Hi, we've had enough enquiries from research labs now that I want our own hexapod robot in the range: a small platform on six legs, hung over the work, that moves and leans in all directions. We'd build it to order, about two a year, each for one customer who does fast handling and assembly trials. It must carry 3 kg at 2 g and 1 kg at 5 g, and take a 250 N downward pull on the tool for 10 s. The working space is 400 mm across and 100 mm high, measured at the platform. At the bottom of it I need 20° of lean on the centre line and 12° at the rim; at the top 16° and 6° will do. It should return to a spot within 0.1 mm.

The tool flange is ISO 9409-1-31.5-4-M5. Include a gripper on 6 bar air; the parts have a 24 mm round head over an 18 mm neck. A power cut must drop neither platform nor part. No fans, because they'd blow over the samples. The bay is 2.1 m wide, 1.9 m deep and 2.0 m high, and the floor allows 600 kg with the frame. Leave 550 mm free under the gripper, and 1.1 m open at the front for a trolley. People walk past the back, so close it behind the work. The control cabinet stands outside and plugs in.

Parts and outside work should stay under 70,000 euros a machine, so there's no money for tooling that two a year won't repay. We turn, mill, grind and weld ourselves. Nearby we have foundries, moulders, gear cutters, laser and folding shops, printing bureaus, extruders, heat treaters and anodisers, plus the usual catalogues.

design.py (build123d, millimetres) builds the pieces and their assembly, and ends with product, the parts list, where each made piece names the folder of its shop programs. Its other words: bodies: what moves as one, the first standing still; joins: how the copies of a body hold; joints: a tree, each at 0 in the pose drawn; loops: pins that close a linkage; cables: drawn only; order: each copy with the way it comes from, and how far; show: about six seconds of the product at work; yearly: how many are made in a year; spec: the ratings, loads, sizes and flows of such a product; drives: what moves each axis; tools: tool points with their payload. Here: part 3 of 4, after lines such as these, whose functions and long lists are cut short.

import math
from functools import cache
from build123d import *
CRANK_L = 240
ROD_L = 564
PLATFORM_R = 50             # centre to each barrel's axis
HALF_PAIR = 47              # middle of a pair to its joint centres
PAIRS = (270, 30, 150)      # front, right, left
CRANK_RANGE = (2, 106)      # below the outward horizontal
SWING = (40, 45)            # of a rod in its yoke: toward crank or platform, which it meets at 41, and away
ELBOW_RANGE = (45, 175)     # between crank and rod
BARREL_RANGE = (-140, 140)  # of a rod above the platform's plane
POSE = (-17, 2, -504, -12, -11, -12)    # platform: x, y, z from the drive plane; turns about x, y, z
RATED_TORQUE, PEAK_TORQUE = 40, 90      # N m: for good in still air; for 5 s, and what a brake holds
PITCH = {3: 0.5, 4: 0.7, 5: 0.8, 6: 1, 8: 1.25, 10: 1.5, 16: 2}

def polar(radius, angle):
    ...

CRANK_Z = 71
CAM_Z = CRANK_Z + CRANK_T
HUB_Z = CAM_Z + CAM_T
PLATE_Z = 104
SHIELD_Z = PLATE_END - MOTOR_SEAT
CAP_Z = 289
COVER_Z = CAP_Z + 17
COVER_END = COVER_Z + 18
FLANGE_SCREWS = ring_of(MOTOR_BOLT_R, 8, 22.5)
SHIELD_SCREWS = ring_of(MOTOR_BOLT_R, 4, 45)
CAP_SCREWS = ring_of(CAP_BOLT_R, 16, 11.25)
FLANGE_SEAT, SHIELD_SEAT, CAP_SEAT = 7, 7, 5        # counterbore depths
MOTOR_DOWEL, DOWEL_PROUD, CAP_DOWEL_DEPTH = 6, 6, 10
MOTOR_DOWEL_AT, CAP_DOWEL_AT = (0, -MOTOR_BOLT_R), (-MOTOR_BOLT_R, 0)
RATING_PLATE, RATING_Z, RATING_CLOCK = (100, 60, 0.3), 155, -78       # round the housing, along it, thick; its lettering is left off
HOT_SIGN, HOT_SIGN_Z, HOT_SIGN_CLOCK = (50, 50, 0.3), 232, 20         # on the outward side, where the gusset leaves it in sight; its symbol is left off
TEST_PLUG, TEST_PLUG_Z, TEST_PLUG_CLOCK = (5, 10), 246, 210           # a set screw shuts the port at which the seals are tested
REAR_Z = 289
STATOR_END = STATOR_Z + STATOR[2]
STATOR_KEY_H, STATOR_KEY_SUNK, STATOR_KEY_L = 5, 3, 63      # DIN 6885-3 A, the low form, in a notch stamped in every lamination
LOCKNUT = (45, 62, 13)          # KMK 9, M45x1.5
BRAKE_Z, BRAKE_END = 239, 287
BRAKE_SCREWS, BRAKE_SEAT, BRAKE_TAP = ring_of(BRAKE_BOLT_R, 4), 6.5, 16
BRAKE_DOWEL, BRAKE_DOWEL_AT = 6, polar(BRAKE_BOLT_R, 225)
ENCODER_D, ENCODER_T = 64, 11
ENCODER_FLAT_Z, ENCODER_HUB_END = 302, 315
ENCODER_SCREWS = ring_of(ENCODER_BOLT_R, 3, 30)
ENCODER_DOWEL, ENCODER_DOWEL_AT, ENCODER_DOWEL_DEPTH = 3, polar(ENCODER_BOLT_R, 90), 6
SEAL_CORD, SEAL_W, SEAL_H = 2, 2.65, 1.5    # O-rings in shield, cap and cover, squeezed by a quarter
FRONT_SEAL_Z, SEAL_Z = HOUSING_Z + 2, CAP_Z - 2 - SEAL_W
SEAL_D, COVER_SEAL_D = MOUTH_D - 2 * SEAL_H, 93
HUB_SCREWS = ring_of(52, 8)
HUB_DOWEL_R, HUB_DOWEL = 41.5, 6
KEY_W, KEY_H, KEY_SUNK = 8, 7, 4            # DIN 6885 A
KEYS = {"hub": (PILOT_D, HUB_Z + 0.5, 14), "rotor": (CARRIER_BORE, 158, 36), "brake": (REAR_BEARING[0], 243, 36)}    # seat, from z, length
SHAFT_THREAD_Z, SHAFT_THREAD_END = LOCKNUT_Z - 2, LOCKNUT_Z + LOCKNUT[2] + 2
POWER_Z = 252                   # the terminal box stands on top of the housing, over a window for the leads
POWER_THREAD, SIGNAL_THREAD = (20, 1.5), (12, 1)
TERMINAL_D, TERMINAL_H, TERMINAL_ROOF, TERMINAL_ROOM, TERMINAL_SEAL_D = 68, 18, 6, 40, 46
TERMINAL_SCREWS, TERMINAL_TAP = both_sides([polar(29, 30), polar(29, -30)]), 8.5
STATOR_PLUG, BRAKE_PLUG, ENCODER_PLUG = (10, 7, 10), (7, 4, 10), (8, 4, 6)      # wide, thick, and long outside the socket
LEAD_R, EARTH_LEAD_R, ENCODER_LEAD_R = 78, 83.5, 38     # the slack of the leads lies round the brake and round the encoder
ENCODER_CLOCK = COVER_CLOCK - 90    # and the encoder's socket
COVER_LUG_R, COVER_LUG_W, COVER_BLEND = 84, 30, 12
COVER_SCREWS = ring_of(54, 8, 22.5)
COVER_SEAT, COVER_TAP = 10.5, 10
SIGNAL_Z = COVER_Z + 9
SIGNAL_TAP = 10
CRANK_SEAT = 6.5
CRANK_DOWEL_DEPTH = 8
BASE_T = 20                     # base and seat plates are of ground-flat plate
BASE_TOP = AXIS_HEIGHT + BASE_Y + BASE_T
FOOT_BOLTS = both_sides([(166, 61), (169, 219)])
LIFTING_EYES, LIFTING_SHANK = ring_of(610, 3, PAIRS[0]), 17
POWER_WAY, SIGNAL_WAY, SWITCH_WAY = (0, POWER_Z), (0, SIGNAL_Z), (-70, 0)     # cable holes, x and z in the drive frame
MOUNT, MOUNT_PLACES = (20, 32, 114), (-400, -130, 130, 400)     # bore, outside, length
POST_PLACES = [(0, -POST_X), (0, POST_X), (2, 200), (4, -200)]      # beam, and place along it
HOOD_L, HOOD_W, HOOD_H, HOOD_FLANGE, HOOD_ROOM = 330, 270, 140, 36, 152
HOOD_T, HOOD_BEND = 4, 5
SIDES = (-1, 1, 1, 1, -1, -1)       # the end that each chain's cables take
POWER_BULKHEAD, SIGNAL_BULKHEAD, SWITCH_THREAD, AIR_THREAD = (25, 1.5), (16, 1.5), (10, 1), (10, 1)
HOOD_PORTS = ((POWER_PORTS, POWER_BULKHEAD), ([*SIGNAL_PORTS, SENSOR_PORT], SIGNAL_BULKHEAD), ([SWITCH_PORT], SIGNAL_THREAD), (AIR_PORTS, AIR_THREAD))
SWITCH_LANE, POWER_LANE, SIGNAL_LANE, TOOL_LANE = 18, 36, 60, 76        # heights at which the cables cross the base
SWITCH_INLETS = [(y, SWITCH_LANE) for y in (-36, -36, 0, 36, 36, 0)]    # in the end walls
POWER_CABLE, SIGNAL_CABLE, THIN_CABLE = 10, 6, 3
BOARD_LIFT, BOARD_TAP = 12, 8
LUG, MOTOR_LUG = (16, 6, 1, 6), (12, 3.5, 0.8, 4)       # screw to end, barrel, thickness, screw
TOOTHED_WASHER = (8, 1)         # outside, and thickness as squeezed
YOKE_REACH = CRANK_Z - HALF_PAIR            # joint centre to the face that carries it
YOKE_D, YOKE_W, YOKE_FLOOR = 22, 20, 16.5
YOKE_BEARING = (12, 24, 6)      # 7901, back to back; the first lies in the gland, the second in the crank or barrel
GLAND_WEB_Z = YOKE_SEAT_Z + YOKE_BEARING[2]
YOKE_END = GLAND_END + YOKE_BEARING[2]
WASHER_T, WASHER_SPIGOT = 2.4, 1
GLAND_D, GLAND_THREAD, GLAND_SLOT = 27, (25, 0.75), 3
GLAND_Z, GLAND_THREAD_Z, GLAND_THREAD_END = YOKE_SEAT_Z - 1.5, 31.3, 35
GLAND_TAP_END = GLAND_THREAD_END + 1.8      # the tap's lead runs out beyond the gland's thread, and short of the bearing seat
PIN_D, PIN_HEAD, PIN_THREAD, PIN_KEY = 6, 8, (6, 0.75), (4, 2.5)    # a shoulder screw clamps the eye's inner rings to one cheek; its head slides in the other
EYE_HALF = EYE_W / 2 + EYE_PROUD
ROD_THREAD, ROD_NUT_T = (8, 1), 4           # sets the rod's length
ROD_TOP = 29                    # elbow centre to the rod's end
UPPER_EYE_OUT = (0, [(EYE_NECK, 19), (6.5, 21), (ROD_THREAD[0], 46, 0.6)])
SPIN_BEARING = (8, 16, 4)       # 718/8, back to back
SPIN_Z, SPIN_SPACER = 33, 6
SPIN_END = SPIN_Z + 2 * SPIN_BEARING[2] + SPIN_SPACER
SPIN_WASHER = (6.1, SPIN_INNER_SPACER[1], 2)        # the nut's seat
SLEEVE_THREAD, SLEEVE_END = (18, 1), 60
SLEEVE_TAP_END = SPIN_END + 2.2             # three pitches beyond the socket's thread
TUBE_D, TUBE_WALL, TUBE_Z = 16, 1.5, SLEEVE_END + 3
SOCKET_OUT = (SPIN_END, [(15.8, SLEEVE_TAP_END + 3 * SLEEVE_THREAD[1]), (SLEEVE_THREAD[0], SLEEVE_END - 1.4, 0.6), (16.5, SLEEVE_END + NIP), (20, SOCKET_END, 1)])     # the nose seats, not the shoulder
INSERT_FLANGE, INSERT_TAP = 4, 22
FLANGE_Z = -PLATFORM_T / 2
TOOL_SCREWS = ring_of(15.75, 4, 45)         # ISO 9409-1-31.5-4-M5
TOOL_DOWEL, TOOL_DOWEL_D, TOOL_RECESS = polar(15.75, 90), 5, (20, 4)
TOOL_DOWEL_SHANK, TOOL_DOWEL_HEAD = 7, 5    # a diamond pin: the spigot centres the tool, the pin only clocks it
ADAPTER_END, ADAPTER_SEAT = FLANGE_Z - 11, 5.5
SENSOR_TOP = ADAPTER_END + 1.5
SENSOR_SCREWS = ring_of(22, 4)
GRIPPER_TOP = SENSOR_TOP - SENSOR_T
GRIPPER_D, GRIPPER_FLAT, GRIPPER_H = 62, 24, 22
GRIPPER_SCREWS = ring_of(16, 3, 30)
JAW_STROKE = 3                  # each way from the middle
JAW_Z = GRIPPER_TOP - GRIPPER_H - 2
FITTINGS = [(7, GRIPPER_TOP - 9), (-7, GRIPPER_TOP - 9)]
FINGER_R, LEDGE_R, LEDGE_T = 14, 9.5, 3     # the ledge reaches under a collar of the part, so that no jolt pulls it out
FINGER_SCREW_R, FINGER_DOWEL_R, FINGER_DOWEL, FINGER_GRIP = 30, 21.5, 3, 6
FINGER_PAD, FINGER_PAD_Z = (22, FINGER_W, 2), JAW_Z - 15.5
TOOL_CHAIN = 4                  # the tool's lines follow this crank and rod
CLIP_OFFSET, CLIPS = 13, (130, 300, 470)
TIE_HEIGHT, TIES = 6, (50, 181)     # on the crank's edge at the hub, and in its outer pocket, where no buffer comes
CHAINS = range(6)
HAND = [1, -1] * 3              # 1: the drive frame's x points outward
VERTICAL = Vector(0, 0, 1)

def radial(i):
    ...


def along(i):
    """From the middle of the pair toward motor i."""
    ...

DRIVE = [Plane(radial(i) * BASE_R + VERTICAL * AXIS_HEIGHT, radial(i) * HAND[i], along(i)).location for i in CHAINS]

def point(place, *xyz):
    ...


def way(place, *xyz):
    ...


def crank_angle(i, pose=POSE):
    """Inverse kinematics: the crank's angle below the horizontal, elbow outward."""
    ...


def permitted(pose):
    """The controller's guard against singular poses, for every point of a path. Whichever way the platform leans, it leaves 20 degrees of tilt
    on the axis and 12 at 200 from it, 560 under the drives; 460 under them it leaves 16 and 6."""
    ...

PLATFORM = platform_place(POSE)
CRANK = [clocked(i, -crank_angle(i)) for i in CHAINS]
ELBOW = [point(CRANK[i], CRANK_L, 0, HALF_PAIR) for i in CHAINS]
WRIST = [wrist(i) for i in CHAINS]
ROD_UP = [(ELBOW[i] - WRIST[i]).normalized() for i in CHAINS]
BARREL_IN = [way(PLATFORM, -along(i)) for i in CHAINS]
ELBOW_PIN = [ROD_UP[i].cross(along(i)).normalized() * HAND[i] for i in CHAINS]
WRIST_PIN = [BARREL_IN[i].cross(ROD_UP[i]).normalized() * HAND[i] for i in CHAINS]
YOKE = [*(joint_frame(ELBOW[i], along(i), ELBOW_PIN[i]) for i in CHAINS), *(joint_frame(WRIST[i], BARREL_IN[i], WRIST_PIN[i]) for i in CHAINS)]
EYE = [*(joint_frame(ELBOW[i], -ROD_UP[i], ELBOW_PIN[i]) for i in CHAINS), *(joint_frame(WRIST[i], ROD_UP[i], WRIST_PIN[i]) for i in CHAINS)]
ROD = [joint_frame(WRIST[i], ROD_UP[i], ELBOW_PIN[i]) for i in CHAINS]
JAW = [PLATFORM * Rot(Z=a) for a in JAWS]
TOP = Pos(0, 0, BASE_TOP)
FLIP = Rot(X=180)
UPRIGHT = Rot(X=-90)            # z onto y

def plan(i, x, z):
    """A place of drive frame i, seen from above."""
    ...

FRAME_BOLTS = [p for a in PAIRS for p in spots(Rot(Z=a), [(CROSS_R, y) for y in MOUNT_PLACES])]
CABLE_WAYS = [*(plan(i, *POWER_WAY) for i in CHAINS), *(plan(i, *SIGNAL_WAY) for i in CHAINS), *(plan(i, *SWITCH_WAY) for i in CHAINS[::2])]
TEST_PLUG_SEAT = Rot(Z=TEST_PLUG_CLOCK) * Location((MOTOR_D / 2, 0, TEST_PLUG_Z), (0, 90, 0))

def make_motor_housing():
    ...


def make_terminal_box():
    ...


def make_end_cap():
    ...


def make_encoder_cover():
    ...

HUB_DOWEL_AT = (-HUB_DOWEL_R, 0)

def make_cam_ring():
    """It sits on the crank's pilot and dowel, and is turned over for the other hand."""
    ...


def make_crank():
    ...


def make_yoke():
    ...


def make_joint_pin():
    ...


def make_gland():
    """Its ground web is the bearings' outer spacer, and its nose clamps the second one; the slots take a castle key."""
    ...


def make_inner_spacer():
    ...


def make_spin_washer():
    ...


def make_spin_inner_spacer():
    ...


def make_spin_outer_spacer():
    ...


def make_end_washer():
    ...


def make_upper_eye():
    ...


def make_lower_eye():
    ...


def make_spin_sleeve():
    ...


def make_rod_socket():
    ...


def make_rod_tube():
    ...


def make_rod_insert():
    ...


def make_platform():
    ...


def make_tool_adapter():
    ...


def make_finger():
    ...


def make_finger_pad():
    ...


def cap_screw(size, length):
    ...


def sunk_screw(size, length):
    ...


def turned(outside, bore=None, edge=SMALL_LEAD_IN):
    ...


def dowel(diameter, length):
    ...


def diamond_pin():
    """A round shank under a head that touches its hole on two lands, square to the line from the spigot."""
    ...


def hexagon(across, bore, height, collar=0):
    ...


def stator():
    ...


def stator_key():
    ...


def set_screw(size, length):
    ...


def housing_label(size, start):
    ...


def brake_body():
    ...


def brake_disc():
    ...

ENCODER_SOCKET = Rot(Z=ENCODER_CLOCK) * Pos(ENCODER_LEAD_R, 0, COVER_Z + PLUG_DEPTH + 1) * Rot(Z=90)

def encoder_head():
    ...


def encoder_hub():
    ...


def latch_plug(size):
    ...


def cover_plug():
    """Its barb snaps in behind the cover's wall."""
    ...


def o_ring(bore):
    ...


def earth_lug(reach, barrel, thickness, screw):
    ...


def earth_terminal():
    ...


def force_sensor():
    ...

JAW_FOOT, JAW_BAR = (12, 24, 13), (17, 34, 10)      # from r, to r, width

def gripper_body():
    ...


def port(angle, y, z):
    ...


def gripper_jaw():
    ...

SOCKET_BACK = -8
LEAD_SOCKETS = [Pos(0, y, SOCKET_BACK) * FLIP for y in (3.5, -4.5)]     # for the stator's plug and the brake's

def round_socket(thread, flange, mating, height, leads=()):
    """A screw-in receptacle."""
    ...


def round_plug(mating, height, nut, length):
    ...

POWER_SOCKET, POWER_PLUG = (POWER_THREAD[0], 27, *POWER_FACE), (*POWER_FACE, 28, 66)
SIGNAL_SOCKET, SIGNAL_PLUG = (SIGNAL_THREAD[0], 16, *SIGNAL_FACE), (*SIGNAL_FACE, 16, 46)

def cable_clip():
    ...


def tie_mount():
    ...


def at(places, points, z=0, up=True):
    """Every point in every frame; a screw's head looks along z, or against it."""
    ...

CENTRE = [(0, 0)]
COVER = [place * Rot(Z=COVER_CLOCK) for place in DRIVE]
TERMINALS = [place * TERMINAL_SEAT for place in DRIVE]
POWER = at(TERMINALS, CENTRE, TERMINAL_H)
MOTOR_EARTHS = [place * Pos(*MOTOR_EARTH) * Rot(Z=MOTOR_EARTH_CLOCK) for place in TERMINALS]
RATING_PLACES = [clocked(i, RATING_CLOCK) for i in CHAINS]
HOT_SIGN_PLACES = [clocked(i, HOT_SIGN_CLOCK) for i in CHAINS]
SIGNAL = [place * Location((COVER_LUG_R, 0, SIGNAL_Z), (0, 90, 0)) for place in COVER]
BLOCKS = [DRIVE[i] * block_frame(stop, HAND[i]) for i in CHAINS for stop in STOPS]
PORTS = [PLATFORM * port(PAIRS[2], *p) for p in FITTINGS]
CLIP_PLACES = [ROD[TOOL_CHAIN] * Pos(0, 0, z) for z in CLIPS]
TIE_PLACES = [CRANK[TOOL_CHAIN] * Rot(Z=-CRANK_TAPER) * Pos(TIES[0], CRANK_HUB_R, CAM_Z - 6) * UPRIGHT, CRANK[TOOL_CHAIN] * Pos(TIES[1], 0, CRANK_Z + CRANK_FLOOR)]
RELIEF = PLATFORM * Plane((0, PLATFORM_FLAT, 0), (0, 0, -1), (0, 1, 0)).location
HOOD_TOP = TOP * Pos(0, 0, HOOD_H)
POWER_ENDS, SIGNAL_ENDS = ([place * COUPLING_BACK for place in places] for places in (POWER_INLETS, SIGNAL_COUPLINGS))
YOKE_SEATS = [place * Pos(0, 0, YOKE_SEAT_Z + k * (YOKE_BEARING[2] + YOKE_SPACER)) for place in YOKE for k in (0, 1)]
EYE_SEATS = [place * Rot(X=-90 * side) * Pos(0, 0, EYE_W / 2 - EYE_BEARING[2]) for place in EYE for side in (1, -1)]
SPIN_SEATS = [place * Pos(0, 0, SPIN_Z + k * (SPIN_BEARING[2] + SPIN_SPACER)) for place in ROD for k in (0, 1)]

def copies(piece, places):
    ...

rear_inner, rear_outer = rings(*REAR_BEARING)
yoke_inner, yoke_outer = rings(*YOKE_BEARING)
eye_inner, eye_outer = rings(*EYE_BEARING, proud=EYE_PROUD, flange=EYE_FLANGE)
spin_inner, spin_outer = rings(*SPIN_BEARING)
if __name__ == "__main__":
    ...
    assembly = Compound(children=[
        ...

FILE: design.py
        *copies(make_motor_housing(), DRIVE),  # Motor housing
        *copies(stator(), DRIVE),  # Stator
        *copies(stator_key(), DRIVE),  # Stator key
        *copies(dowel(MOTOR_DOWEL, CAP_DOWEL_DEPTH + DOWEL_PROUD), at(DRIVE, [CAP_DOWEL_AT], CAP_Z - CAP_DOWEL_DEPTH)),  # Cap dowel
        *copies(set_screw(*TEST_PLUG), [place * TEST_PLUG_SEAT for place in DRIVE]),  # Test plug
        *copies(housing_label(RATING_PLATE, RATING_Z), RATING_PLACES),  # Rating plate
        *copies(housing_label(HOT_SIGN, HOT_SIGN_Z), HOT_SIGN_PLACES),  # Hot sign
        *copies(cap_screw(5, 16), at(DRIVE, SHIELD_SCREWS, SHIELD_Z + SHIELD_SEAT, False)),  # Shield screw
        *copies(brake_body(), DRIVE),  # Brake body
        *copies(brake_disc(), CRANK),  # Brake disc
        *copies(rear_outer, at(DRIVE, CENTRE, REAR_Z)),  # Rear bearing outer
        *copies(rear_inner, at(DRIVE, CENTRE, REAR_Z)),  # Rear bearing inner
        *copies(make_end_cap(), DRIVE),  # End cap
        *copies(o_ring(SEAL_D), at(DRIVE, CENTRE, SEAL_Z + SEAL_W / 2)),  # Cap seal
        *copies(cap_screw(4, 20), at(DRIVE, CAP_SCREWS, COVER_Z - CAP_SEAT)),  # Cap screw
        *copies(cap_screw(6, 25), at(DRIVE, BRAKE_SCREWS, COVER_Z - BRAKE_SEAT)),  # Brake screw
        *copies(dowel(BRAKE_DOWEL, 20), at(DRIVE, [BRAKE_DOWEL_AT], BRAKE_END - 7)),  # Brake dowel
        *copies(dowel(ENCODER_DOWEL, 10), at(DRIVE, [ENCODER_DOWEL_AT], COVER_Z - ENCODER_DOWEL_DEPTH + 0.5)),  # Encoder dowel
        *copies(encoder_head(), DRIVE),  # Encoder head
        *copies(encoder_hub(), CRANK),  # Encoder hub
        *copies(cap_screw(3, 12), at(DRIVE, ENCODER_SCREWS, COVER_Z + ENCODER_T - 5)),  # Encoder screw
        *copies(cap_screw(6, 16), at(CRANK, CENTRE, ENCODER_HUB_END - 1)),  # Shaft screw
        *copies(latch_plug(ENCODER_PLUG), [place * ENCODER_SOCKET for place in DRIVE]),  # Encoder plug
        *copies(make_encoder_cover(), COVER),  # Encoder cover
        *copies(o_ring(COVER_SEAL_D), at(DRIVE, CENTRE, COVER_Z + SEAL_H - SEAL_CORD / 2)),  # Cover seal
        *copies(cap_screw(4, 16), at(COVER, COVER_SCREWS, COVER_END - COVER_SEAT)),  # Cover screw
        *copies(cover_plug(), DRIVE),  # Cover plug
        *copies(earth_lug(*MOTOR_LUG), MOTOR_EARTHS),  # Motor earth lug
        *copies(earth_terminal(), at(MOTOR_EARTHS, CENTRE, MOTOR_LUG[2] + TOOTHED_WASHER[1])),  # Motor earth screw
        *copies(make_terminal_box(), TERMINALS),  # Terminal box
        *copies(o_ring(TERMINAL_SEAL_D), at(TERMINALS, CENTRE, SEAL_H - SEAL_CORD / 2)),  # Terminal seal
        *copies(cap_screw(4, 25), at(POWER, TERMINAL_SCREWS)),  # Terminal screw
        *copies(round_socket(*POWER_SOCKET, (STATOR_PLUG, BRAKE_PLUG)), POWER),  # Power socket
        *copies(latch_plug(STATOR_PLUG), [place * LEAD_SOCKETS[0] for place in POWER]),  # Stator plug
        *copies(latch_plug(BRAKE_PLUG), [place * LEAD_SOCKETS[1] for place in POWER]),  # Brake plug
        *copies(round_socket(*SIGNAL_SOCKET), SIGNAL),  # Signal socket
        *copies(round_plug(*POWER_PLUG), POWER + POWER_ENDS),  # Power plug
        *copies(round_plug(*SIGNAL_PLUG), SIGNAL + SIGNAL_ENDS),  # Signal plug
        *copies(cap_screw(6, 35), at(DRIVE, FLANGE_SCREWS, PLATE_Z + FLANGE_SEAT, False)),  # Flange screw
        *copies(make_cam_ring(), [CRANK[i] * (Pos(0, 0, CAM_Z) if HAND[i] > 0 else Pos(0, 0, HUB_Z) * FLIP) for i in CHAINS]),  # Cam ring
        *copies(dowel(HUB_DOWEL, 20), at(CRANK, [HUB_DOWEL_AT], CAM_Z - CRANK_DOWEL_DEPTH + 1)),  # Hub dowel
        *copies(make_crank(), at(CRANK, CENTRE, CRANK_Z)),  # Crank
        *copies(cap_screw(6, 30), at(CRANK, HUB_SCREWS, CRANK_Z + CRANK_SEAT, False)),  # Crank screw
        *copies(make_yoke(), YOKE),  # Yoke
        *copies(make_gland(), YOKE),  # Gland
        *copies(yoke_outer, YOKE_SEATS),  # Yoke bearing outer
        *copies(yoke_inner, YOKE_SEATS),  # Yoke bearing inner
        *copies(make_inner_spacer(), at(YOKE, CENTRE, GLAND_WEB_Z)),  # Inner spacer
        *copies(make_end_washer(), at(YOKE, CENTRE, YOKE_END)),  # End washer
        *copies(sunk_screw(5, 12), at(YOKE, CENTRE, YOKE_END + WASHER_T)),  # Yoke screw
        *copies(make_upper_eye(), EYE[:6]),  # Upper eye
        *copies(make_lower_eye(), EYE[6:]),  # Lower eye
        *copies(eye_outer, EYE_SEATS),  # Eye bearing outer
        *copies(eye_inner, EYE_SEATS),  # Eye bearing inner
        *copies(make_joint_pin(), [place * UPRIGHT for place in YOKE]),  # Joint pin
        *copies(hexagon(13, ROD_THREAD[0], ROD_NUT_T), at(EYE[:6], CENTRE, ROD_TOP - ROD_NUT_T)),  # Rod nut
        *copies(make_rod_insert(), at(EYE[:6], CENTRE, ROD_TOP)),  # Rod insert
        *copies(make_rod_tube(), at(ROD, CENTRE, TUBE_Z)),  # Rod tube
        *copies(make_rod_socket(), ROD),  # Rod socket
        *copies(make_spin_sleeve(), ROD),  # Spin sleeve
        *copies(spin_outer, SPIN_SEATS),  # Spin bearing outer
        *copies(spin_inner, SPIN_SEATS),  # Spin bearing inner
        *copies(make_spin_inner_spacer(), at(ROD, CENTRE, SPIN_Z + SPIN_BEARING[2])),  # Spin inner spacer
        *copies(make_spin_outer_spacer(), at(ROD, CENTRE, SPIN_Z + SPIN_BEARING[2])),  # Spin outer spacer
        *copies(make_spin_washer(), at(EYE[6:], CENTRE, SPIN_END)),  # Spin washer
        *copies(hexagon(10, 6, 5.2, 1.8), at(EYE[6:], CENTRE, SPIN_END + SPIN_WASHER[2])),  # Spin nut
        *copies(cable_clip(), CLIP_PLACES),  # Cable clip
        *copies(tie_mount(), [*TIE_PLACES, RELIEF]),  # Tie mount
        PLATFORM * make_platform(),  # Platform-1
        PLATFORM * Pos(*TOOL_DOWEL, FLANGE_Z - TOOL_DOWEL_SHANK) * diamond_pin(),  # Tool dowel-1
        PLATFORM * make_tool_adapter(),  # Tool adapter-1
        *copies(cap_screw(5, 16), at([PLATFORM], TOOL_SCREWS, SENSOR_TOP + ADAPTER_SEAT, False)),  # Adapter screw
        PLATFORM * force_sensor(),  # Force sensor-1
        *copies(cap_screw(4, 16), at([PLATFORM], SENSOR_SCREWS, GRIPPER_TOP + 7, False)),  # Sensor screw
        PLATFORM * gripper_body(),  # Gripper body-1
        *copies(gripper_jaw(), JAW),  # Gripper jaw
        *copies(cap_screw(3, 16), at([PLATFORM], GRIPPER_SCREWS, GRIPPER_TOP - GRIPPER_H + 12, False)),  # Gripper screw
        *copies(turned((-4, [(5, 0), (8, 10)]), (-4, [(3, 10)])), PORTS),  # Air fitting
        *copies(dowel(FINGER_DOWEL, 8), at(JAW, [(FINGER_DOWEL_R, 0)], JAW_Z - 4.5)),  # Finger dowel
        *copies(make_finger(), JAW),  # Finger
        *copies(make_finger_pad(), [place * Location((FINGER_R, 0, FINGER_PAD_Z), (0, -90, 0)) for place in JAW]),  # Finger pad
        *copies(cap_screw(4, 12), at(JAW, [(FINGER_SCREW_R, 0)], JAW_Z - FINGER_GRIP, False)),  # Finger screw
    ])


# ================================================================ product
def of(name, i, count=1):
    """The copies of a piece that belong to chain (or joint) i, which has count of them."""
    return [f"{name}-{i * count + k + 1}" for k in range(count)]


def one(name, i):
    return f"{name}-{i + 1}"


def xyz(vector):
    return [round(v, 5) for v in Vector(vector)]


def made(material, finish):
    return {"material": material, "finish": finish}

def thread(male, size, z0, z1, x=0, y=0):
    diameter, pitch = size if isinstance(size, tuple) else (size, PITCH[size])
    return {"male": male, "d": diameter, "pitch": pitch, "from": [x, y, z0], "to": [x, y, z1]}


def bought(name, finish, material, grams, threads=()):
    return {"bought": name, "finish": finish, "material": material, "grams": grams, **({"threads": list(threads)} if threads else {})}


def bearing(piece, name, grams):
    return {f"{piece} {ring}": bought(name, "steel", "bearing steel 100Cr6", round(grams * share, 1)) for ring, share in (("outer", 0.62), ("inner", 0.38))}


ALU, STRONG_ALU, STAINLESS = "aluminium 6061-T6", "aluminium 7075-T6", "stainless steel 303"
WHITE, BLUE, BLACK, BRIGHT, GREY = "#e6e5de paint", "#16308f anodised aluminium", "#14161c anodised aluminium", "aluminium", "#8b93a0 anodised aluminium"
# The cans are smooth and uncooled. At rated torque the winding loses 180 to 210 W and the held brake 10 W; can, bracket and base shed 4 to 6 W/K,
# so the housing reaches 52 to 75 C. The amplifiers keep the rms torque of a cycle under the rating.
MOTOR = f"frameless torque motor 175 x 90 with keyway and thermistor, class F, 560 V bus, {RATED_TORQUE} N m at 3.4 A, {PEAK_TORQUE} N m at 8 A, 250 rpm"
BRAKE = f"spring-applied holding brake {PEAK_TORQUE} N m, 24 V 40 W to release, held open at 12 V 10 W"
ENCODER = "absolute hollow-shaft encoder with centring spigot, 23 bit, 5 V 0.15 A, to 100 C"
GRIPPER = "three-finger centric gripper, pneumatic cylinder with wedge hooks and a closing spring that keeps 120 N without air, 6 bar, 420 N, 6 mm a jaw"

MADE = {
    **{name: made("mild steel S235", WHITE) for name in ("Shoe", "Rear post", "Front post", "Beam", "Cross beam", "Mount")}, "Rear panel": made("aluminium 5052-H32", "#c3c4c0 paint"),
    "Base plate": made(ALU, WHITE), "Seat plate": made(ALU, GREY), "Datum pad": made(ALU, GREY), "Centre flange": made(ALU, GREY),
    "Centre cup": made(ALU, "#8c1418 anodised aluminium"), "Hood": made("aluminium 5052-H32", WHITE), "Hood end": made("aluminium 5052-H32", WHITE),
    "Hood lid": made("PC", "clear"), "Sensor board": made("FR4", "green"),
    "Bracket foot": made(ALU, WHITE), "Bracket plate right": made(ALU, WHITE), "Bracket plate left": made(ALU, WHITE), "Gusset": made(ALU, WHITE),
    "Stop block": made(ALU, BRIGHT), "Front shield": made(ALU, BLACK), "Clamp ring": made("steel C45", "blackened steel"),
    "Motor shaft": made("steel C45", "steel"), "Hub": made("steel C45", "blackened steel"), "Rotor carrier": made(ALU, BRIGHT),
    "Motor housing": made(ALU, BLACK), "Terminal box": made(ALU, BLACK), "End cap": made(ALU, BLUE), "Encoder cover": made(ALU, BRIGHT), "Cam ring": made("mild steel S235", "blackened steel"),
    "Crank": made(STRONG_ALU, BLUE), "Yoke": made("alloy steel 42CrMo4", "nickel"), "Gland": made(STAINLESS, "stainless steel"),
    **{name: made(STAINLESS, "stainless steel") for name in ("Inner spacer", "Spin inner spacer", "Spin outer spacer", "Spin washer", "End washer")},
    **{name: made("alloy steel 42CrMo4", "blackened steel") for name in ("Upper eye", "Lower eye", "Joint pin")},
    "Rod insert": made(ALU, BRIGHT), "Rod tube": made(STRONG_ALU, "#f1eee4 paint"), "Rod socket": made(ALU, "#ecebe8 anodised aluminium"),
    "Spin sleeve": made(ALU, "#ecebe8 anodised aluminium"), "Platform": made(STRONG_ALU, BLUE), "Tool adapter": made(ALU, BRIGHT),
    "Finger": made(ALU, "#ecebe8 anodised aluminium"), "Finger pad": made("rubber NBR", "black rubber"),
}
for name, piece in MADE.items():
    piece["folder"] = name.lower().replace(" ", "_")
for name, threads in {
    "Crank": [thread(False, GLAND_THREAD, GLAND_THREAD_Z - YOKE_REACH, GLAND_TAP_END - YOKE_REACH, CRANK_L)],
    "Platform": [{**thread(False, GLAND_THREAD, 0, 0), "from": xyz(radial(i) * PLATFORM_R + along(i) * (HALF_PAIR - GLAND_THREAD_Z)),
                  "to": xyz(radial(i) * PLATFORM_R + along(i) * (HALF_PAIR - GLAND_TAP_END))} for i in CHAINS],
    "Gland": [thread(True, GLAND_THREAD, GLAND_THREAD_Z, GLAND_THREAD_END)],
    "Yoke": [{**thread(False, PIN_THREAD, 0, 0), "from": [0, -EYE_HALF, 0], "to": [0, -YOKE_W / 2, 0]}],
    "Joint pin": [thread(True, PIN_THREAD, -EYE_HALF, -YOKE_W / 2)],
    "Upper eye": [thread(True, ROD_THREAD, UPPER_EYE_OUT[1][1][1], UPPER_EYE_OUT[1][2][1])],
    "Rod insert": [thread(False, ROD_THREAD, 0, INSERT_TAP)],
    "Rod socket": [thread(True, SLEEVE_THREAD, SOCKET_OUT[1][0][1], SOCKET_OUT[1][1][1])],
    "Spin sleeve": [thread(False, SLEEVE_THREAD, SLEEVE_TAP_END, SLEEVE_END)],
    "Motor shaft": [thread(True, (LOCKNUT[0], 1.5), SHAFT_THREAD_Z, SHAFT_THREAD_END)],
    "Terminal box": [thread(False, POWER_THREAD, TERMINAL_H, TERMINAL_H - TERMINAL_ROOF)],
    "Encoder cover": [{**thread(False, SIGNAL_THREAD, 0, 0), "from": [COVER_LUG_R, 0, SIGNAL_Z], "to": [COVER_LUG_R - SIGNAL_TAP, 0, SIGNAL_Z]}],
    "Hood": [thread(False, size, HOOD_H, HOOD_H - HOOD_T, *p) for places, size in HOOD_PORTS for p in places],
    "Hood end": [thread(False, SWITCH_THREAD, HOOD_T, 0, *p) for p in SWITCH_INLETS[1:4]],
}.items():
    MADE[name]["threads"] = threads

# Screws are 8.8 or better. Those on moving links and in the motors, the glands, joint pins and rod sockets take threadlocker, which is not listed as a join
STANDARD = {
    "Frame bolt": "ISO4762 M16x140", "Frame washer": "ISO7089 M16", "Seat screw": "ISO10642 M4x16",
    "Panel screw": "ISO4762 M5x8", "Pad screw": "ISO4762 M4x25", "Centre screw": "ISO4762 M4x12",
    "Board screw": "ISO4762 M3x8", "Hood screw": "ISO4762 M6x16", "Lid screw": "ISO4762 M4x8", "Earth screw": "ISO4762 M6x12", "Earth nut": "ISO4032 M6",
    "Foot dowel": "ISO2338 8x32", "Foot bolt": "ISO4762 M10x30", "Stop screw": "ISO4762 M6x35", "Switch screw": "ISO4762 M4x25", "Clamp screw": "ISO10642 M4x12",
    "Shield screw": "ISO4762 M5x16", "Cap screw": "ISO4762 M4x20", "Brake screw": "ISO4762 M6x25", "Encoder screw": "ISO4762 M3x12",
    "Shield dowel": "ISO2338 6x24", "Cap dowel": "ISO2338 6x16", "Test plug": "ISO4026 M5x10",
    "Brake dowel": "ISO2338 6x20", "Encoder dowel": "ISO2338 3x10", "Terminal screw": "ISO4762 M4x25",
    "Shaft screw": "ISO4762 M6x16", "Cover screw": "ISO4762 M4x16", "Flange screw": "ISO4762 M6x35", "Hub dowel": "ISO2338 6x20", "Crank screw": "ISO4762 M6x30",
    "Yoke screw": "ISO10642 M5x12", "Rod nut": "ISO4035 M8x1", "Spin nut": "ISO7040 M6",
    "Adapter screw": "ISO4762 M5x16", "Sensor screw": "ISO4762 M4x16", "Gripper screw": "ISO4762 M3x16", "Finger dowel": "ISO2338 3x8", "Finger screw": "ISO4762 M4x12",
    "Rear bearing outer": "BEARING 6005", "Rear bearing inner": "BEARING 6005",
    "Shield seal": "ORING 177x2", "Cap seal": "ORING 177x2", "Cover seal": "ORING 93x2", "Terminal seal": "ORING 46x2",
}
UNITS = {
    **bearing("Main bearing", "sealed angular-contact ball bearing 7010, 50 x 80 x 16", 250),
    **bearing("Yoke bearing", "sealed angular-contact ball bearing 7901 A5, 12 x 24 x 6, 25 deg, matched for light preload", 11),
    **bearing("Spin bearing", "angular-contact ball bearing 718/8, 8 x 16 x 4, 25 deg, matched for light preload", 3.2),
    **bearing("Eye bearing", "flanged ball bearing F686 with extended inner ring, shielded, 6 x 13 x 5, flange 15, inner ring 5.8 wide", 3),
    "Stator": bought(MOTOR, "copper", "electrical steel M270-35A", 4700),
    "Rotor": bought(MOTOR, "dark grey paint", "steel", 2100),
    "Brake body": bought(BRAKE, "zinc steel", "steel", 3400, [thread(False, 6, BRAKE_END, BRAKE_END - BRAKE_TAP, *p) for p in BRAKE_SCREWS]),
    "Brake disc": bought(BRAKE, "blackened steel", "steel", 400),
    "Encoder head": bought(ENCODER, "#1d5a3a plastic", "PBT-GF30", 60),
    "Encoder hub": bought(ENCODER, "stainless steel", "stainless steel", 45),
    "Shaft nut": bought("self-locking shaft nut KMK 9, M45x1.5", "steel", "steel", 130, [thread(False, (LOCKNUT[0], 1.5), 0, LOCKNUT[2])]),
    **{f"{name.capitalize()} key": bought(f"parallel key DIN 6885 A 8x7x{length}", "steel", "steel C45", round(0.4 * length)) for name, (_, _, length) in KEYS.items()},
    "Stator key": bought(f"low parallel key DIN 6885-3 A {KEY_W}x{STATOR_KEY_H}x{STATOR_KEY_L}", "steel", "steel C45", 19),
    "Rating plate": bought("self-adhesive aluminium rating plate 100 x 60 x 0.3", "#dfe0e8 paint", "aluminium", 5),
    "Hot sign": bought("self-adhesive aluminium warning sign, hot surface, ISO 7010 W017, 50 x 50 x 0.3, to 100 C", "#f2c200 paint", "aluminium", 2),
    "Motor earth lug": bought("ring cable lug M4 for 1 mm2", "tin", "copper", 0.6),
    "Motor earth screw": bought("earth terminal screw M4 x 10 with captive toothed washer, DIN 6900", "zinc steel", "steel", 2, [thread(True, 4, -TOOTHED_WASHER[1], -10)]),
    "Reference switch": bought("inductive proximity switch, block type, 8 mm range, PNP, 24 V 15 mA", "grey plastic", "PBT-GF30", 40),
    "Buffer": bought("cellular polyurethane buffer 47 x 36 x 28", "#0f5a2a rubber", "foam", 25),
    "Lifting eye": bought("eye bolt DIN 580 M10", "zinc steel", "steel", 110, [thread(True, 10, 0, -LIFTING_SHANK)]),
    "Shim": bought("laminated peel shim 17 x 34 x 3", "stainless steel", "stainless steel", 16),
    "Cable bush": bought("nylon snap-in cable bush 36 / 31 for 20 mm plate", "light grey plastic", "PA6", 7),
    "Earth lug": bought("ring cable lug M6 for 6 mm2", "tin", "copper", 2),
    "Cover plug": bought("snap-in sealing plug 14", "dark grey plastic", "LDPE", 1),
    "Board spacer": bought("hexagon spacer M3 x 12, male and female", "brass", "brass", 2.5, [thread(True, 3, 0, -6), thread(False, 3, BOARD_LIFT, 3)]),
    "Power inlet": bought("M23 bulkhead coupling, 3 phases, earth and 4 signals, 630 V 30 A", "nickel", "zinc", 80,
                          [thread(True, POWER_BULKHEAD, 0, SOCKET_BACK), thread(True, (23, 1), -HOOD_T - 22, -HOOD_T - 12)]),
    "Signal coupling": bought("M12 bulkhead coupling, 8 poles, 30 V 2 A", "nickel", "brass", 24,
                              [thread(True, SIGNAL_BULKHEAD, 0, SOCKET_BACK), thread(True, SIGNAL_THREAD, -HOOD_T - 14, -HOOD_T - 5)]),
    "Signal outlet": bought("M12 panel receptacle with leads, for the cabinet's cable, 8 poles, 30 V 2 A", "nickel", "brass", 14, [thread(True, SIGNAL_THREAD, 0, SOCKET_BACK)]),
    "Power socket": bought("M23 power receptacle with an earth lead and two keyed sockets in its back, 3 phases, earth and 4 signals, 630 V 30 A", "nickel", "zinc", 45,
                           [thread(True, POWER_THREAD, 0, SOCKET_BACK), thread(True, (23, 1), 22, 12)]),
    "Power plug": bought("M23 power plug, keyed, 630 V 30 A", "nickel", "zinc", 110, [thread(False, (23, 1), 14, 22)]),
    "Signal socket": bought("M12 receptacle with leads, 8 poles, 30 V 2 A", "nickel", "brass", 14, [thread(True, SIGNAL_THREAD, 0, SOCKET_BACK), thread(True, SIGNAL_THREAD, 14, 5)]),
    "Signal plug": bought("M12 plug, 8 poles, keyed, 30 V 2 A", "black plastic", "PA6", 18, [thread(False, SIGNAL_THREAD, 6, 14)]),
    "Switch socket": bought("M8 receptacle with leads, 3 poles, 30 V 3 A", "nickel", "brass", 7, [thread(True, SWITCH_THREAD, 0, SOCKET_BACK), thread(True, (8, 1), 13, 4)]),
    "Switch plug": bought("M8 plug, 3 poles, keyed, 30 V 3 A", "black plastic", "PA6", 6, [thread(False, (8, 1), 5, 13)]),
    **{f"{name} plug": bought(f"keyed latching plug, {rating}", "white plastic", "PA6", 1)
       for name, rating in (("Stator", "6 poles, 600 V 8.5 A"), ("Brake", "2 poles, 600 V 8.5 A"), ("Encoder", "8 poles, 50 V 1 A"))},
    "Air union": bought("bulkhead push-in union M10x1 for 3 mm hose", "nickel", "brass", 12, [thread(True, AIR_THREAD, 0, -14)]),
    "Air fitting": bought("push-in fitting M5 for 3 mm hose", "nickel", "brass", 3, [thread(True, 5, 0, -4)]),
    "Cable clip": bought("cable tie clip for 16 mm tube, rubber lined", "white plastic", "PA6", 2),
    "Tie mount": bought("adhesive cable tie mount 12 x 10 with tie", "black plastic", "PA6", 1),
    "Tool dowel": bought("diamond locating pin, hardened, press-fit shank 5 m6 x 7, head 4.97 x 5", "steel", "steel", 1.5),
    "Force sensor": bought("six-axis force and torque sensor 54 x 15, 24 V 2 W", "#4a4838 anodised aluminium", "aluminium", 120,
                           [thread(False, 3, GRIPPER_TOP, GRIPPER_TOP + 8, *p) for p in GRIPPER_SCREWS]),
    "Gripper body": bought(GRIPPER, "#9a9580 anodised aluminium", "aluminium", 180,
                           [{**thread(False, 5, 0, 0), "from": xyz(point(port(PAIRS[2], *p), 0, 0, 0)), "to": xyz(point(port(PAIRS[2], *p), 0, 0, -5))} for p in FITTINGS]),
    "Gripper jaw": bought(GRIPPER, "steel", "steel", 13, [thread(False, 4, JAW_Z, JAW_Z + 7, FINGER_SCREW_R)]),
}


def plate_of(i):
    return one("Bracket plate right" if HAND[i] > 0 else "Bracket plate left", i // 2)


def yoke_outside(j):
    """What stays with the crank or the platform at yoke j."""
    return [one("Gland", j), *of("Yoke bearing outer", j, 2)]


def yoke_inside(j):
    return [*(one(n, j) for n in ("Yoke", "Inner spacer", "End washer", "Yoke screw", "Joint pin")), *of("Yoke bearing inner", j, 2), *of("Eye bearing inner", j, 2)]


ON_SHAFT = ("Motor shaft", "Hub key", "Rotor key", "Brake key", "Hub", "Rotor carrier", "Rotor", "Shaft nut", "Brake disc", "Rear bearing inner", "Encoder hub",
            "Shaft screw", "Cam ring", "Hub dowel", "Crank")
ON_ROD = ("Upper eye", "Rod nut", "Rod insert", "Rod tube", "Rod socket", "Spin sleeve", "Spin outer spacer")
bodies = {"base": ["Base plate-1"]}
for i in CHAINS:
    bodies[f"crank {i + 1}"] = [*(one(n, i) for n in ON_SHAFT), *of("Main bearing inner", i, 2), *of("Crank screw", i, 8), *yoke_outside(i)]
    bodies[f"elbow yoke {i + 1}"] = yoke_inside(i)
    bodies[f"rod {i + 1}"] = [*(one(n, i) for n in ON_ROD), *of("Eye bearing outer", i, 2), *of("Spin bearing outer", i, 2), *(of("Cable clip", 0, 3) if i == TOOL_CHAIN else [])]
    bodies[f"rod end {i + 1}"] = [*(one(n, i) for n in ("Lower eye", "Spin nut", "Spin washer", "Spin inner spacer")), *of("Spin bearing inner", i, 2), *of("Eye bearing outer", i + 6, 2)]
    bodies[f"platform yoke {i + 1}"] = yoke_inside(i + 6)
bodies[f"crank {TOOL_CHAIN + 1}"] += of("Tie mount", 0, 2)
bodies["platform"] = ["Platform-1", "Tie mount-3", "Tool dowel-1", "Tool adapter-1", "Force sensor-1", "Gripper body-1", *of("Adapter screw", 0, 4), *of("Sensor screw", 0, 4),
                      *of("Gripper screw", 0, 3), *of("Air fitting", 0, 2), *(n for i in CHAINS for n in yoke_outside(i + 6))]
for k in range(3):
    bodies[f"finger {k + 1}"] = [one(n, k) for n in ("Gripper jaw", "Finger dowel", "Finger", "Finger pad", "Finger screw")]

POST_NAMES = [*of("Rear post", 0, 2), *of("Front post", 0, 2)]
joins = [*([one("Beam", k), one("Beam", (k + 1) % 6), "weld"] for k in range(6)),       # MAG, all round
         *([post, other, "weld"] for k, post in enumerate(POST_NAMES) for other in (one("Shoe", k), one("Beam", POST_PLACES[k][0]))),
         *([one("Cross beam", k), one("Beam", (a + side - 90) // 60 % 6), "weld"] for k, a in enumerate(PAIRS) for side in (-60, 60)),
         *([mount, one("Cross beam", k), "weld"] for k in range(3) for mount in of("Mount", k, len(MOUNT_PLACES))),
         *([wall, "Hood-1", "weld"] for wall in of("Hood end", 0, 2)),      # the seam fills the gap and earths the walls; its bead is not drawn
         ["Centre cup-1", "Centre flange-1", "glue"], ["Tool dowel-1", "Tool adapter-1", "press"], ["Tie mount-3", "Platform-1", "glue"],
         *([bush, "Base plate-1", "snap"] for bush in of("Cable bush", 0, len(CABLE_WAYS))),
         *([clip, one("Rod tube", TOOL_CHAIN), "clamp"] for clip in of("Cable clip", 0, 3)),
         *([mount, one("Crank", TOOL_CHAIN), "glue"] for mount in of("Tie mount", 0, 2))]
for i in CHAINS:
    joins += [[plate_of(i), one("Bracket foot", i), "weld"],    # TIG fillets, 6 mm, welded in a jig; foot and motor seat are machined afterwards
              *([gusset, other, "weld"] for gusset in of("Gusset", i, 2) for other in (plate_of(i), one("Bracket foot", i))),
              *([pin, "Base plate-1", "press"] for pin in of("Foot dowel", i, 2)),
              *([pad, block, "glue"] for pad, block in zip(of("Buffer", i, 2), of("Stop block", i, 2))),
              *([one(a, i), one(b, i), how] for a, b, how in (
                  ("Rotor", "Rotor carrier", "glue"), ("Hub dowel", "Hub", "press"),
                  ("Hub", "Motor shaft", "press"),      # shrunk on hot
                  ("Stator", "Motor housing", "glue"), ("Stator key", "Stator", "glue"), ("Rating plate", "Motor housing", "glue"), ("Hot sign", "Motor housing", "glue"),
                  ("Shield dowel", "Front shield", "press"), ("Cap dowel", "Motor housing", "press"), ("Brake dowel", "End cap", "press"), ("Encoder dowel", "End cap", "press"),
                  ("Stator plug", "Power socket", "snap"), ("Brake plug", "Power socket", "snap"), ("Encoder plug", "Encoder head", "snap"),
                  ("Cover plug", "Encoder cover", "snap"), ("Rod insert", "Rod tube", "glue"), ("Rod socket", "Rod tube", "glue")))]
for j in range(12):
    joins += [[ring, one("Upper eye" if j < 6 else "Lower eye", j % 6), "glue"] for ring in of("Eye bearing outer", j, 2)]
for k in range(3):
    joins += [[one("Finger pad", k), one("Finger", k), "glue"], [one("Finger dowel", k), one("Finger", k), "press"]]


def hinge(name, on, moves, centre, axis, limits=None):
    return {"name": name, "type": "hinge", "on": on, "moves": moves, "at": xyz(centre), "axis": xyz(axis), **({"range": [round(v, 1) for v in limits]} if limits else {})}


def swing(yoke, eye):
    """A pin's range, as the eye turns about it from where it is drawn."""
    lean, side = math.degrees(math.asin(way(yoke, 0, 0, 1).dot(way(eye, 0, 0, 1)))), math.copysign(1, way(yoke, 1, 0, 0).dot(way(eye, 0, 0, 1)))
    return sorted((side * (lean - SWING[0]), side * (lean + SWING[1])))


def turn(limits, zero, rod, axis):
    """A yoke's range from where it is drawn; the limits count from zero to the rod, about the axis."""
    drawn = math.degrees(math.atan2(zero.cross(rod).dot(axis), zero.dot(rod)))
    return sorted(math.copysign(1, drawn) * (limit - abs(drawn)) for limit in limits)


joints = []
for i in CHAINS:
    n = i + 1
    joints += [hinge(f"drive {n}", "base", f"crank {n}", DRIVE[i].position, VERTICAL.cross(radial(i)), [v - crank_angle(i) for v in CRANK_RANGE]),
               hinge(f"elbow {n}", f"crank {n}", f"elbow yoke {n}", ELBOW[i], along(i), turn(ELBOW_RANGE, way(CRANK[i], -1, 0, 0), -ROD_UP[i], along(i))),
               hinge(f"elbow pin {n}", f"elbow yoke {n}", f"rod {n}", ELBOW[i], ELBOW_PIN[i], swing(YOKE[i], EYE[i])),
               hinge(f"spin {n}", f"rod {n}", f"rod end {n}", WRIST[i], ROD_UP[i]),
               hinge(f"wrist pin {n}", f"rod end {n}", f"platform yoke {n}", WRIST[i], -WRIST_PIN[i], swing(YOKE[i + 6], EYE[i + 6]))]
joints.append(hinge("barrel 1", "platform yoke 1", "platform", WRIST[0], BARREL_IN[0], turn(BARREL_RANGE, way(PLATFORM, radial(0)), ROD_UP[0], -BARREL_IN[0])))
joints += [{"name": f"jaw {k + 1}", "type": "slide", "on": "platform", "moves": f"finger {k + 1}", "at": xyz(point(JAW[k], JAW_BAR[0], 0, JAW_Z + 9)),
            "axis": xyz(way(JAW[k], 1, 0, 0)), "range": [-JAW_STROKE, JAW_STROKE]} for k in range(3)]
# The other five chains close at both bearings of their platform yokes.
loops = [{"between": [f"platform yoke {i + 1}", "platform"], "at": xyz(point(seat, 0, 0, YOKE_BEARING[2] / 2)), "axis": xyz(BARREL_IN[i])}
         for i in CHAINS[1:] for seat in YOKE_SEATS[2 * i + 12:2 * i + 14]]


def put(names, side=None, travel=40, **more):
    names = [names] if isinstance(names, str) else list(names)
    return {"put": names, **({"from": xyz(side), "travel": travel} if side is not None else {}), **more}


def group(name, *steps):
    return {"group": name, "steps": list(steps)}


def bearing_steps(piece, i, sides):
    return [put([outer, inner], side) for outer, inner, side in zip(of(f"{piece} outer", i, len(sides)), of(f"{piece} inner", i, len(sides)), sides)]


def cartridge(j):
    back = way(YOKE[j], 0, 0, 1)
    first, second = bearing_steps("Yoke bearing", j, [back, back])
    return group(f"cartridge {j + 1}", put(one("Yoke", j)), first, put(one("Gland", j), back), put(one("Inner spacer", j), back),
                 second, put(one("End washer", j), back), put(one("Yoke screw", j), back))


def eye_group(j):
    pin = way(EYE[j], 0, 1, 0)
    return group(f"eye {j + 1}", put(one("Upper eye" if j < 6 else "Lower eye", j % 6)), *reversed(bearing_steps("Eye bearing", j, [pin, -pin])))


def drive_steps(i):
    """Bracket, motor, crank and elbow are built on the bench as one unit."""
    n, back, keyed = i + 1, along(i), way(CRANK[i], 1, 0, 0)
    p = lambda name, side=None, travel=40: put(one(name, i), side, travel)
    many = lambda name, count, side, travel=50: put(of(name, i, count), side, travel)
    return [
        group(f"bracket {n}", p("Bracket foot"), put(plate_of(i), -VERTICAL), many("Gusset", 2, back - VERTICAL)),
        group(f"shaft {n}", p("Motor shaft"), p("Hub key", keyed), p("Hub", -back, 50), p("Hub dowel", -back)),
        group(f"rotor {n}", p("Rotor carrier"), p("Rotor", -back, 70)),
        group(f"stator {n}", p("Motor housing"), p("Stator", -back, 110), p("Stator key", -back, 100), p("Cap dowel", back),
              p("Test plug", way(DRIVE[i] * TEST_PLUG_SEAT, 0, 0, 1)), p("Rating plate", way(RATING_PLACES[i], 1, 0, 0)),
              p("Hot sign", way(HOT_SIGN_PLACES[i], 1, 0, 0))),
        group(f"cap {n}", p("End cap"), put(one("Cap seal", i), in_place="opened"), p("Brake dowel", -back), p("Encoder dowel", back), *bearing_steps("Rear bearing", i, [-back]),
              put([one("Brake body", i), one("Brake disc", i)], -back), many("Brake screw", len(BRAKE_SCREWS), back)),
        group(f"cover {n}", p("Encoder cover"), p("Signal socket", way(SIGNAL[i], 0, 0, 1)), p("Cover plug", back), p("Cover seal", -back)),
        group(f"terminal {n}", p("Terminal box"), p("Power socket", VERTICAL), p("Terminal seal", -VERTICAL), p("Stator plug", -VERTICAL), p("Brake plug", -VERTICAL)),
        group(f"motor {n}", p("Front shield"), p("Shield dowel", -back), put(one("Shield seal", i), in_place="opened"),
              *reversed(bearing_steps("Main bearing", i, [-back, -back])), p("Clamp ring", -back), many("Clamp screw", 4, -back),
              put(f"@shaft {n}", -back, 220), p("Rotor key", keyed), put(f"@rotor {n}", back, 170), p("Shaft nut", back, 100), p("Brake key", keyed),
              put(f"@stator {n}", back, 190),       # on guide studs in four flange holes, over a 0.8 PET sleeve on the magnets; both are then drawn out
              many("Shield screw", 4, -back), put(f"@cap {n}", back, 90), many("Cap screw", 16, back),
              p("Motor earth lug", VERTICAL), p("Motor earth screw", VERTICAL), put(f"@terminal {n}", VERTICAL), many("Terminal screw", 4, VERTICAL),
              put([one("Encoder head", i), one("Encoder hub", i)], back), many("Encoder screw", 3, back), p("Shaft screw", back), p("Encoder plug", back),
              put(f"@cover {n}", back), many("Cover screw", len(COVER_SCREWS), back)),
        *(group(f"stop {k + 1}", put(one("Stop block", k)), put(one("Buffer", k), way(BLOCKS[k], -1, 0, 0))) for k in (2 * i, 2 * i + 1)),
        cartridge(i),
        group(f"crank unit {n}", p("Crank"), put(f"@cartridge {n}", -back), *(put(one("Tie mount", k), way(tie, 0, 0, 1)) for k, tie in enumerate(TIE_PLACES) if i == TOOL_CHAIN)),
        group(f"drive {n}", put(f"@bracket {n}"), put(f"@motor {n}", back, 220), many("Flange screw", 8, -back), p("Cam ring", -back),
              put(f"@crank unit {n}", -back), many("Crank screw", 8, -back), p("Reference switch", -back), many("Switch screw", 2, -back),
              put(f"@stop {2 * i + 1}", -back), put(f"@stop {2 * i + 2}", -back), many("Stop screw", 4, -back)),
        many("Foot dowel", 2, -VERTICAL), p("Seat plate", -VERTICAL), many("Seat screw", 2, -VERTICAL), put(f"@drive {n}", -VERTICAL, 60),
        *(put(of("Foot bolt", i, 4)[k:k + 2], -VERTICAL, 270 if FOOT_BOLTS[k][0] * HAND[i] > 0 else 600) for k in (0, 2)),
        p("Power plug", VERTICAL, 85), p("Signal plug", way(SIGNAL[i], 0, 0, 1), 20),
    ]


def rod_steps(i):
    n, up = i + 1, ROD_UP[i]
    p = lambda name, side=None, travel=40: put(one(name, i), side, travel)
    first, second = bearing_steps("Spin bearing", i, [up, up])
    return [eye_group(i), eye_group(i + 6),
            group(f"tube {n}", p("Rod tube"), *(put(clip, up, ROD_L) for clip in of("Cable clip", 0, 3) if i == TOOL_CHAIN), p("Rod socket", -up), p("Rod insert", up)),
            group(f"rod {n}", p("Spin sleeve"), first, p("Spin inner spacer", up), p("Spin outer spacer", up), second,
                  put(f"@eye {n + 6}", -up), p("Spin washer", up), p("Spin nut", up), put(f"@tube {n}", up))]


def hang_rod(i):
    """The rod is pinned to the platform; the upper eye comes through its yoke, and the rod is screwed onto it."""
    n = i + 1
    return [put(f"@rod {n}", -BARREL_IN[i] + ROD_UP[i] * ROD_UP[i].dot(BARREL_IN[i]), 24), put(one("Joint pin", i + 6), WRIST_PIN[i], 25),
            put(one("Rod nut", i), ELBOW_PIN[i]), put(f"@eye {n}", ROD_UP[i], 65), put(one("Joint pin", i), ELBOW_PIN[i], 25)]


DOWNWARD = way(PLATFORM, 0, 0, -1)
order = [
    group("ring", put("Beam-1"), *(put(one("Beam", k), VERTICAL, 220) for k in range(1, 6)), put(of("Cross beam", 0, 3), VERTICAL, 120),
          put(of("Mount", 0, len(FRAME_BOLTS)), VERTICAL, 120)),
    group("frame", put("@ring"), put(POST_NAMES, -VERTICAL), put(of("Shoe", 0, 4), -VERTICAL)),
    put("Base plate-1"), put(of("Lifting eye", 0, 3), VERTICAL), put(of("Shim", 0, len(FRAME_BOLTS)), VERTICAL),
    put("@frame", VERTICAL, BASE_TOP + 100),
    put(of("Frame washer", 0, len(FRAME_BOLTS)), VERTICAL), put(of("Frame bolt", 0, len(FRAME_BOLTS)), VERTICAL, 150), put(of("Cable bush", 0, len(CABLE_WAYS)), VERTICAL),
    put(of("Datum pad", 0, 3), -VERTICAL), put(of("Pad screw", 0, 6), VERTICAL),
    group("centre", put("Centre flange-1"), put("Centre cup-1", -VERTICAL)), put("@centre", -VERTICAL), put(of("Centre screw", 0, 3), -VERTICAL),
    *(step for i in CHAINS for step in drive_steps(i)),
    group("hood", put("Hood-1"), put("Hood end-1", (-1, 0, 0), 100), put("Hood end-2", (1, 0, 0), 100),
          put([*of("Power inlet", 0, 6), *of("Signal coupling", 0, 7), "Signal outlet-1", *of("Air union", 0, 2)], VERTICAL),
          put("Earth lug-1", VERTICAL), put("Earth screw-1", VERTICAL), put("Earth nut-1", -VERTICAL),
          *(put(one("Switch socket", i), (SIDES[i], 0, 0), 100) for i in CHAINS)),
    put(of("Board spacer", 0, 4), VERTICAL), put("@hood", VERTICAL), put(of("Hood screw", 0, 4), VERTICAL),
    put(of("Earth lug", 0, 4)[1:], VERTICAL), put(of("Earth screw", 0, 4)[1:], VERTICAL),
    put("Sensor board-1", VERTICAL, HOOD_H), put(of("Board screw", 0, 4), VERTICAL, HOOD_H), put("Hood lid-1", VERTICAL), put(of("Lid screw", 0, 4), VERTICAL),
    *(put(one("Switch plug", i), (SIDES[i], 0, 0), 100) for i in CHAINS),
    *(put(one(plug, i + 6), path=[[0, 0, -12], [100 * SIDES[i], 0, 0]]) for plug in ("Power plug", "Signal plug") for i in CHAINS),
    put("Signal plug-13", path=[[0, 0, -12], [-60, 0, 0]]),
    *(cartridge(i + 6) for i in CHAINS),
    group("platform", put("Platform-1"), put("Tie mount-3", way(RELIEF, 0, 0, 1)), *(put(f"@cartridge {i + 7}", -BARREL_IN[i], 30) for i in CHAINS)),
    *(step for i in CHAINS for step in rod_steps(i)),
    put("@eye 1", ROD_UP[0], 65), put("Joint pin-1", ELBOW_PIN[0], 25), put("Rod nut-1", -ROD_UP[0]), put("@rod 1", -ROD_UP[0]),
    put("@platform", -ROD_UP[0]), put("Joint pin-7", WRIST_PIN[0], 25),       # a fixture carries the platform until all six rods are pinned
    *(step for i in CHAINS[1:] for step in hang_rod(i)),
    group("adapter", put("Tool adapter-1"), put("Tool dowel-1", -DOWNWARD)),
    put("@adapter", DOWNWARD), put(of("Adapter screw", 0, 4), DOWNWARD), put("Force sensor-1", DOWNWARD), put(of("Sensor screw", 0, 4), DOWNWARD),
    put(["Gripper body-1", *of("Gripper jaw", 0, 3)], DOWNWARD), put(of("Gripper screw", 0, 3), DOWNWARD), put(of("Air fitting", 0, 2), way(PORTS[0], 0, 0, 1), 15),
    *(step for k in range(3) for step in (
        group(f"finger {k + 1}", put(one("Finger", k)), put(one("Finger dowel", k), -DOWNWARD), put(one("Finger pad", k), way(JAW[k], -1, 0, 0))),
        put(f"@finger {k + 1}", DOWNWARD), put(one("Finger screw", k), DOWNWARD))),
    put("Rear panel-1", (0, 1, 0)), put(of("Panel screw", 0, 8), (0, 1, 0)),
]


def go(pose, seconds):
    assert permitted(pose)
    return {"move": {f"drive {i + 1}": round(crank_angle(i, pose) - crank_angle(i), 2) for i in CHAINS}, "seconds": seconds}


def grip(opening):
    return {"move": {f"jaw {k + 1}": opening for k in range(3)}, "seconds": 0.3}


show = [grip(JAW_STROKE), go((-150, 0, -500, 0, 0, 0), 0.6), go((-150, 0, -600, 0, 0, 0), 0.6), grip(-JAW_STROKE), go((-150, 0, -470, 0, 0, 0), 0.5),
        go((0, 60, -430, 0, 0, 12), 0.5), go((130, 0, -500, 0, -15, 0), 0.6), go((152, 0, -585, 0, -15, 0), 0.6), grip(JAW_STROKE),
        go((130, 0, -500, 0, -15, 0), 0.5), go((0, -120, -560, -15, 0, 0), 0.6), go(POSE, 0.6), grip(0)]


def via(place, spot, heading, body="base"):
    return [body, xyz(point(place, *spot)), xyz(way(place, *heading))]


def cable(diameter, finish, *through):
    return {"d": diameter, "finish": finish, "through": list(through)}


def over_base(hole, side, y, height):
    """Up through a bush, across the base, and in at the hood's open end."""
    gate, rise = Vector(side * (HOOD_L / 2 + 5), y, height), Vector(*hole, height)
    aside = Vector(0, math.copysign(1, hole[1] - y) * (abs(hole[1] - y) > 180), 0)      # a cable from far aside runs along that end first
    bend = gate + Vector(side * 45, 0, 0) + aside * 45
    heading = (bend + aside * 60 - rise).normalized()
    return [via(TOP, (*hole, -BASE_T), (0, 0, 1)), via(TOP, (*hole, 2), (0, 0, 1)), via(TOP, rise + heading * min(height - 2, 36), heading),
            *([via(TOP, bend, -aside)] if aside.length else []), via(TOP, gate, (-side, 0, 0))]


def under_roof(port, depth, height):
    """From its lane up into a plug or union that hangs so far under the hood's roof."""
    side, radius = math.copysign(1, port[0]), HOOD_H - depth - height
    turn_in = [via(TOP, (port[0] + side * radius, port[1], height), (-side, 0, 0))] if abs(port[0]) + radius < HOOD_L / 2 - 10 else []
    return [*turn_in, via(HOOD_TOP, (*port, -depth), (0, 0, 1))]


def round_axis(place, radius, stations):
    """Points on a cylinder, as (angle, z, heading round it, heading along it)."""
    return [via(place * Rot(Z=angle), (radius, 0, z), (0, around, axial)) for angle, z, around, axial in stations]


# Hairpins of slack, so that the terminal box lifts off far enough to pull the plugs; the encoder's lead goes three quarters round for its cover.
# The earth lead has no plug and the longest hairpin, so it is the last to part.
EARTH_LOOP = [(78, 269, -1, 0.2), (35, 275, -1, 0), (-15, 275, -1, 0), (-23, 264, 0, -1), (-15, 253, 1, 0), (30, 253, 1, 0), (73, 257, 1, 0)]
STATOR_LOOP = [(75, STATOR_END, -1, 0.5), (45, 241, -1, 0), (10, 241, -1, 0), (-2, 257, 0, 1), (10, 273, 1, 0), (45, 262, 1, -0.4), (77, POWER_Z - 3.5, 1, 0)]
BRAKE_LOOP = [(135, 244, 1, 0), (170, 244, 1, 0), (180, 257, 0, 1), (170, 270, -1, 0), (135, 264, -1, -0.2), (102, POWER_Z + 4.5, -1, 0)]
ENCODER_LOOP = [(ENCODER_CLOCK - angle, SIGNAL_Z, -1, 0) for angle in (30, 75, 120, 165, 210, 252)]
CRANK_LOOP = [(-66, 95, 8, (0.1, -1, 0.2)), (-25, 48, 25, (1, 0, 0.4)), (35, 70, 56, (1, -0.1, 0.6))]      # slack for the crank's whole range
CRANK_RUN = [(98, 46, CAM_Z + 5, (1, -0.6, 0.1)), (142, 8, CAM_Z + 5, (1, -0.4, 0)),        # over its outer face, clear of both edges that meet the buffers
             (222, 6, CAM_Z + 5, (1, 0.3, 0.1)), (CRANK_L + 28, 2, CAM_Z - 2, (0.2, -1, -0.4))]
WRIST_LOOP = [(0, 90, 60, (0.7, -0.7, -0.2))]       # behind the platform: slack for every permitted pose


def tool_line(k, port, depth, *ending):
    """From the hood down to the crank, along crank and rod with a loop at each joint, and on to the tool."""
    i, (a, b) = TOOL_CHAIN, polar(2, 120 * k)
    crank, rod = f"crank {i + 1}", f"rod {i + 1}"
    hole = plan(i, SWITCH_WAY[0] + 8 + a, b)
    back = [[body, spot, [-v for v in heading]] for body, spot, heading in reversed([*over_base(hole, -1, port[1], TOOL_LANE), *under_roof(port, depth, TOOL_LANE)])]
    on_crank = [via(CRANK[i], (x, y + a, z + b), heading, crank) for x, y, z, heading in CRANK_RUN]
    first, second = (via(tie, (0, *offset), (1, 0, 0), crank) for tie, offset in zip(TIE_PLACES, ((-b, TIE_HEIGHT + a), (a, TIE_HEIGHT + b))))
    return cable(THIN_CABLE, "light grey rubber", *back,
                 *(via(DRIVE[i], (x, y + a, z + b), heading) for x, y, z, heading in CRANK_LOOP), first, *on_crank[:2], second, *on_crank[2:],
                 *(via(clip, (CLIP_OFFSET + a, b, 0), (0, 0, -1), rod) for clip in reversed(CLIP_PLACES)),
                 *(via(PLATFORM, (x + a, y + b, z), heading, "platform") for x, y, z, heading in WRIST_LOOP),
                 via(RELIEF, (0, a, TIE_HEIGHT + b), (1, 0, 0), "platform"), *ending)


def lug_end(lug):
    return lug[0], 0, lug[1] / 2 + 0.2


def earth_wire(first, second, *between):
    return cable(5, "#8fb400 rubber", via(first, lug_end(LUG), (1, 0, 0)), *between, via(second, lug_end(LUG), (-1, 0, 0)))


def earth_lead(i):
    """From the housing's terminal down through the window, round its hairpin, and up to the socket's earth contact."""
    return cable(2.5, "#8fb400 rubber", via(MOTOR_EARTHS[i], lug_end(MOTOR_LUG), (1, 0, 0)), via(TERMINALS[i], (-13.3, -2, 2), (0.25, -1, -0.1)),
                 via(TERMINALS[i], (-5, -11, -4), (1, -0.5, -0.9)), *round_axis(DRIVE[i], EARTH_LEAD_R, EARTH_LOOP),
                 via(TERMINALS[i], (7, -5, -1), (0, 0, 1)), via(POWER[i], (7, -5, SOCKET_BACK), (0, 0, 1)))


# Supply, all from the cabinet through the hood's sockets:
#   560 V DC bus, six servo amplifiers of 6 A, limited to 8 A peak -> power cable 4 x 1 + 4 x 0.34 mm2 -> stator, 3.4 A (8 A peak)
#   protective earth in each power cable -> the socket's earth contact and shell -> 1 mm2 lead -> earth terminal on the motor housing;
#   the inlets' shells -> hood -> 6 mm2 wires to the base and from the base to the frame
#   24 V 12 A, brake output of each amplifier (2 A) -> a pair in the power cable -> brake, 1.7 A for half a second, then pulsed down to 0.85 A;
#   the other pair reads the thermistor
#   5 V 0.3 A, feedback input of each amplifier -> signal cable 8 x 0.25 mm2 -> encoder, 0.15 A
#   24 V 2 A, control supply -> sensor board, fused at 0.5 A -> six reference switches, 15 mA each, and back to six controller inputs
#   24 V 2 A, control supply -> tool cable -> force sensor, 0.1 A;  6 bar, two-position 5/2 valve, which keeps the grip on a stop -> two hoses -> gripper
#   The stop button and the door switches act in two channels: all six drives slow down together, the brakes lose their 24 V, and the torque goes off.
#   The controller keeps the platform in permitted poses, every joint in its range and every crank within its braking distance of it; the buffers only catch a crank whose rod is off.
#   Cabinet, fence, doors and floor anchors belong to the cell and are left out
cables = []
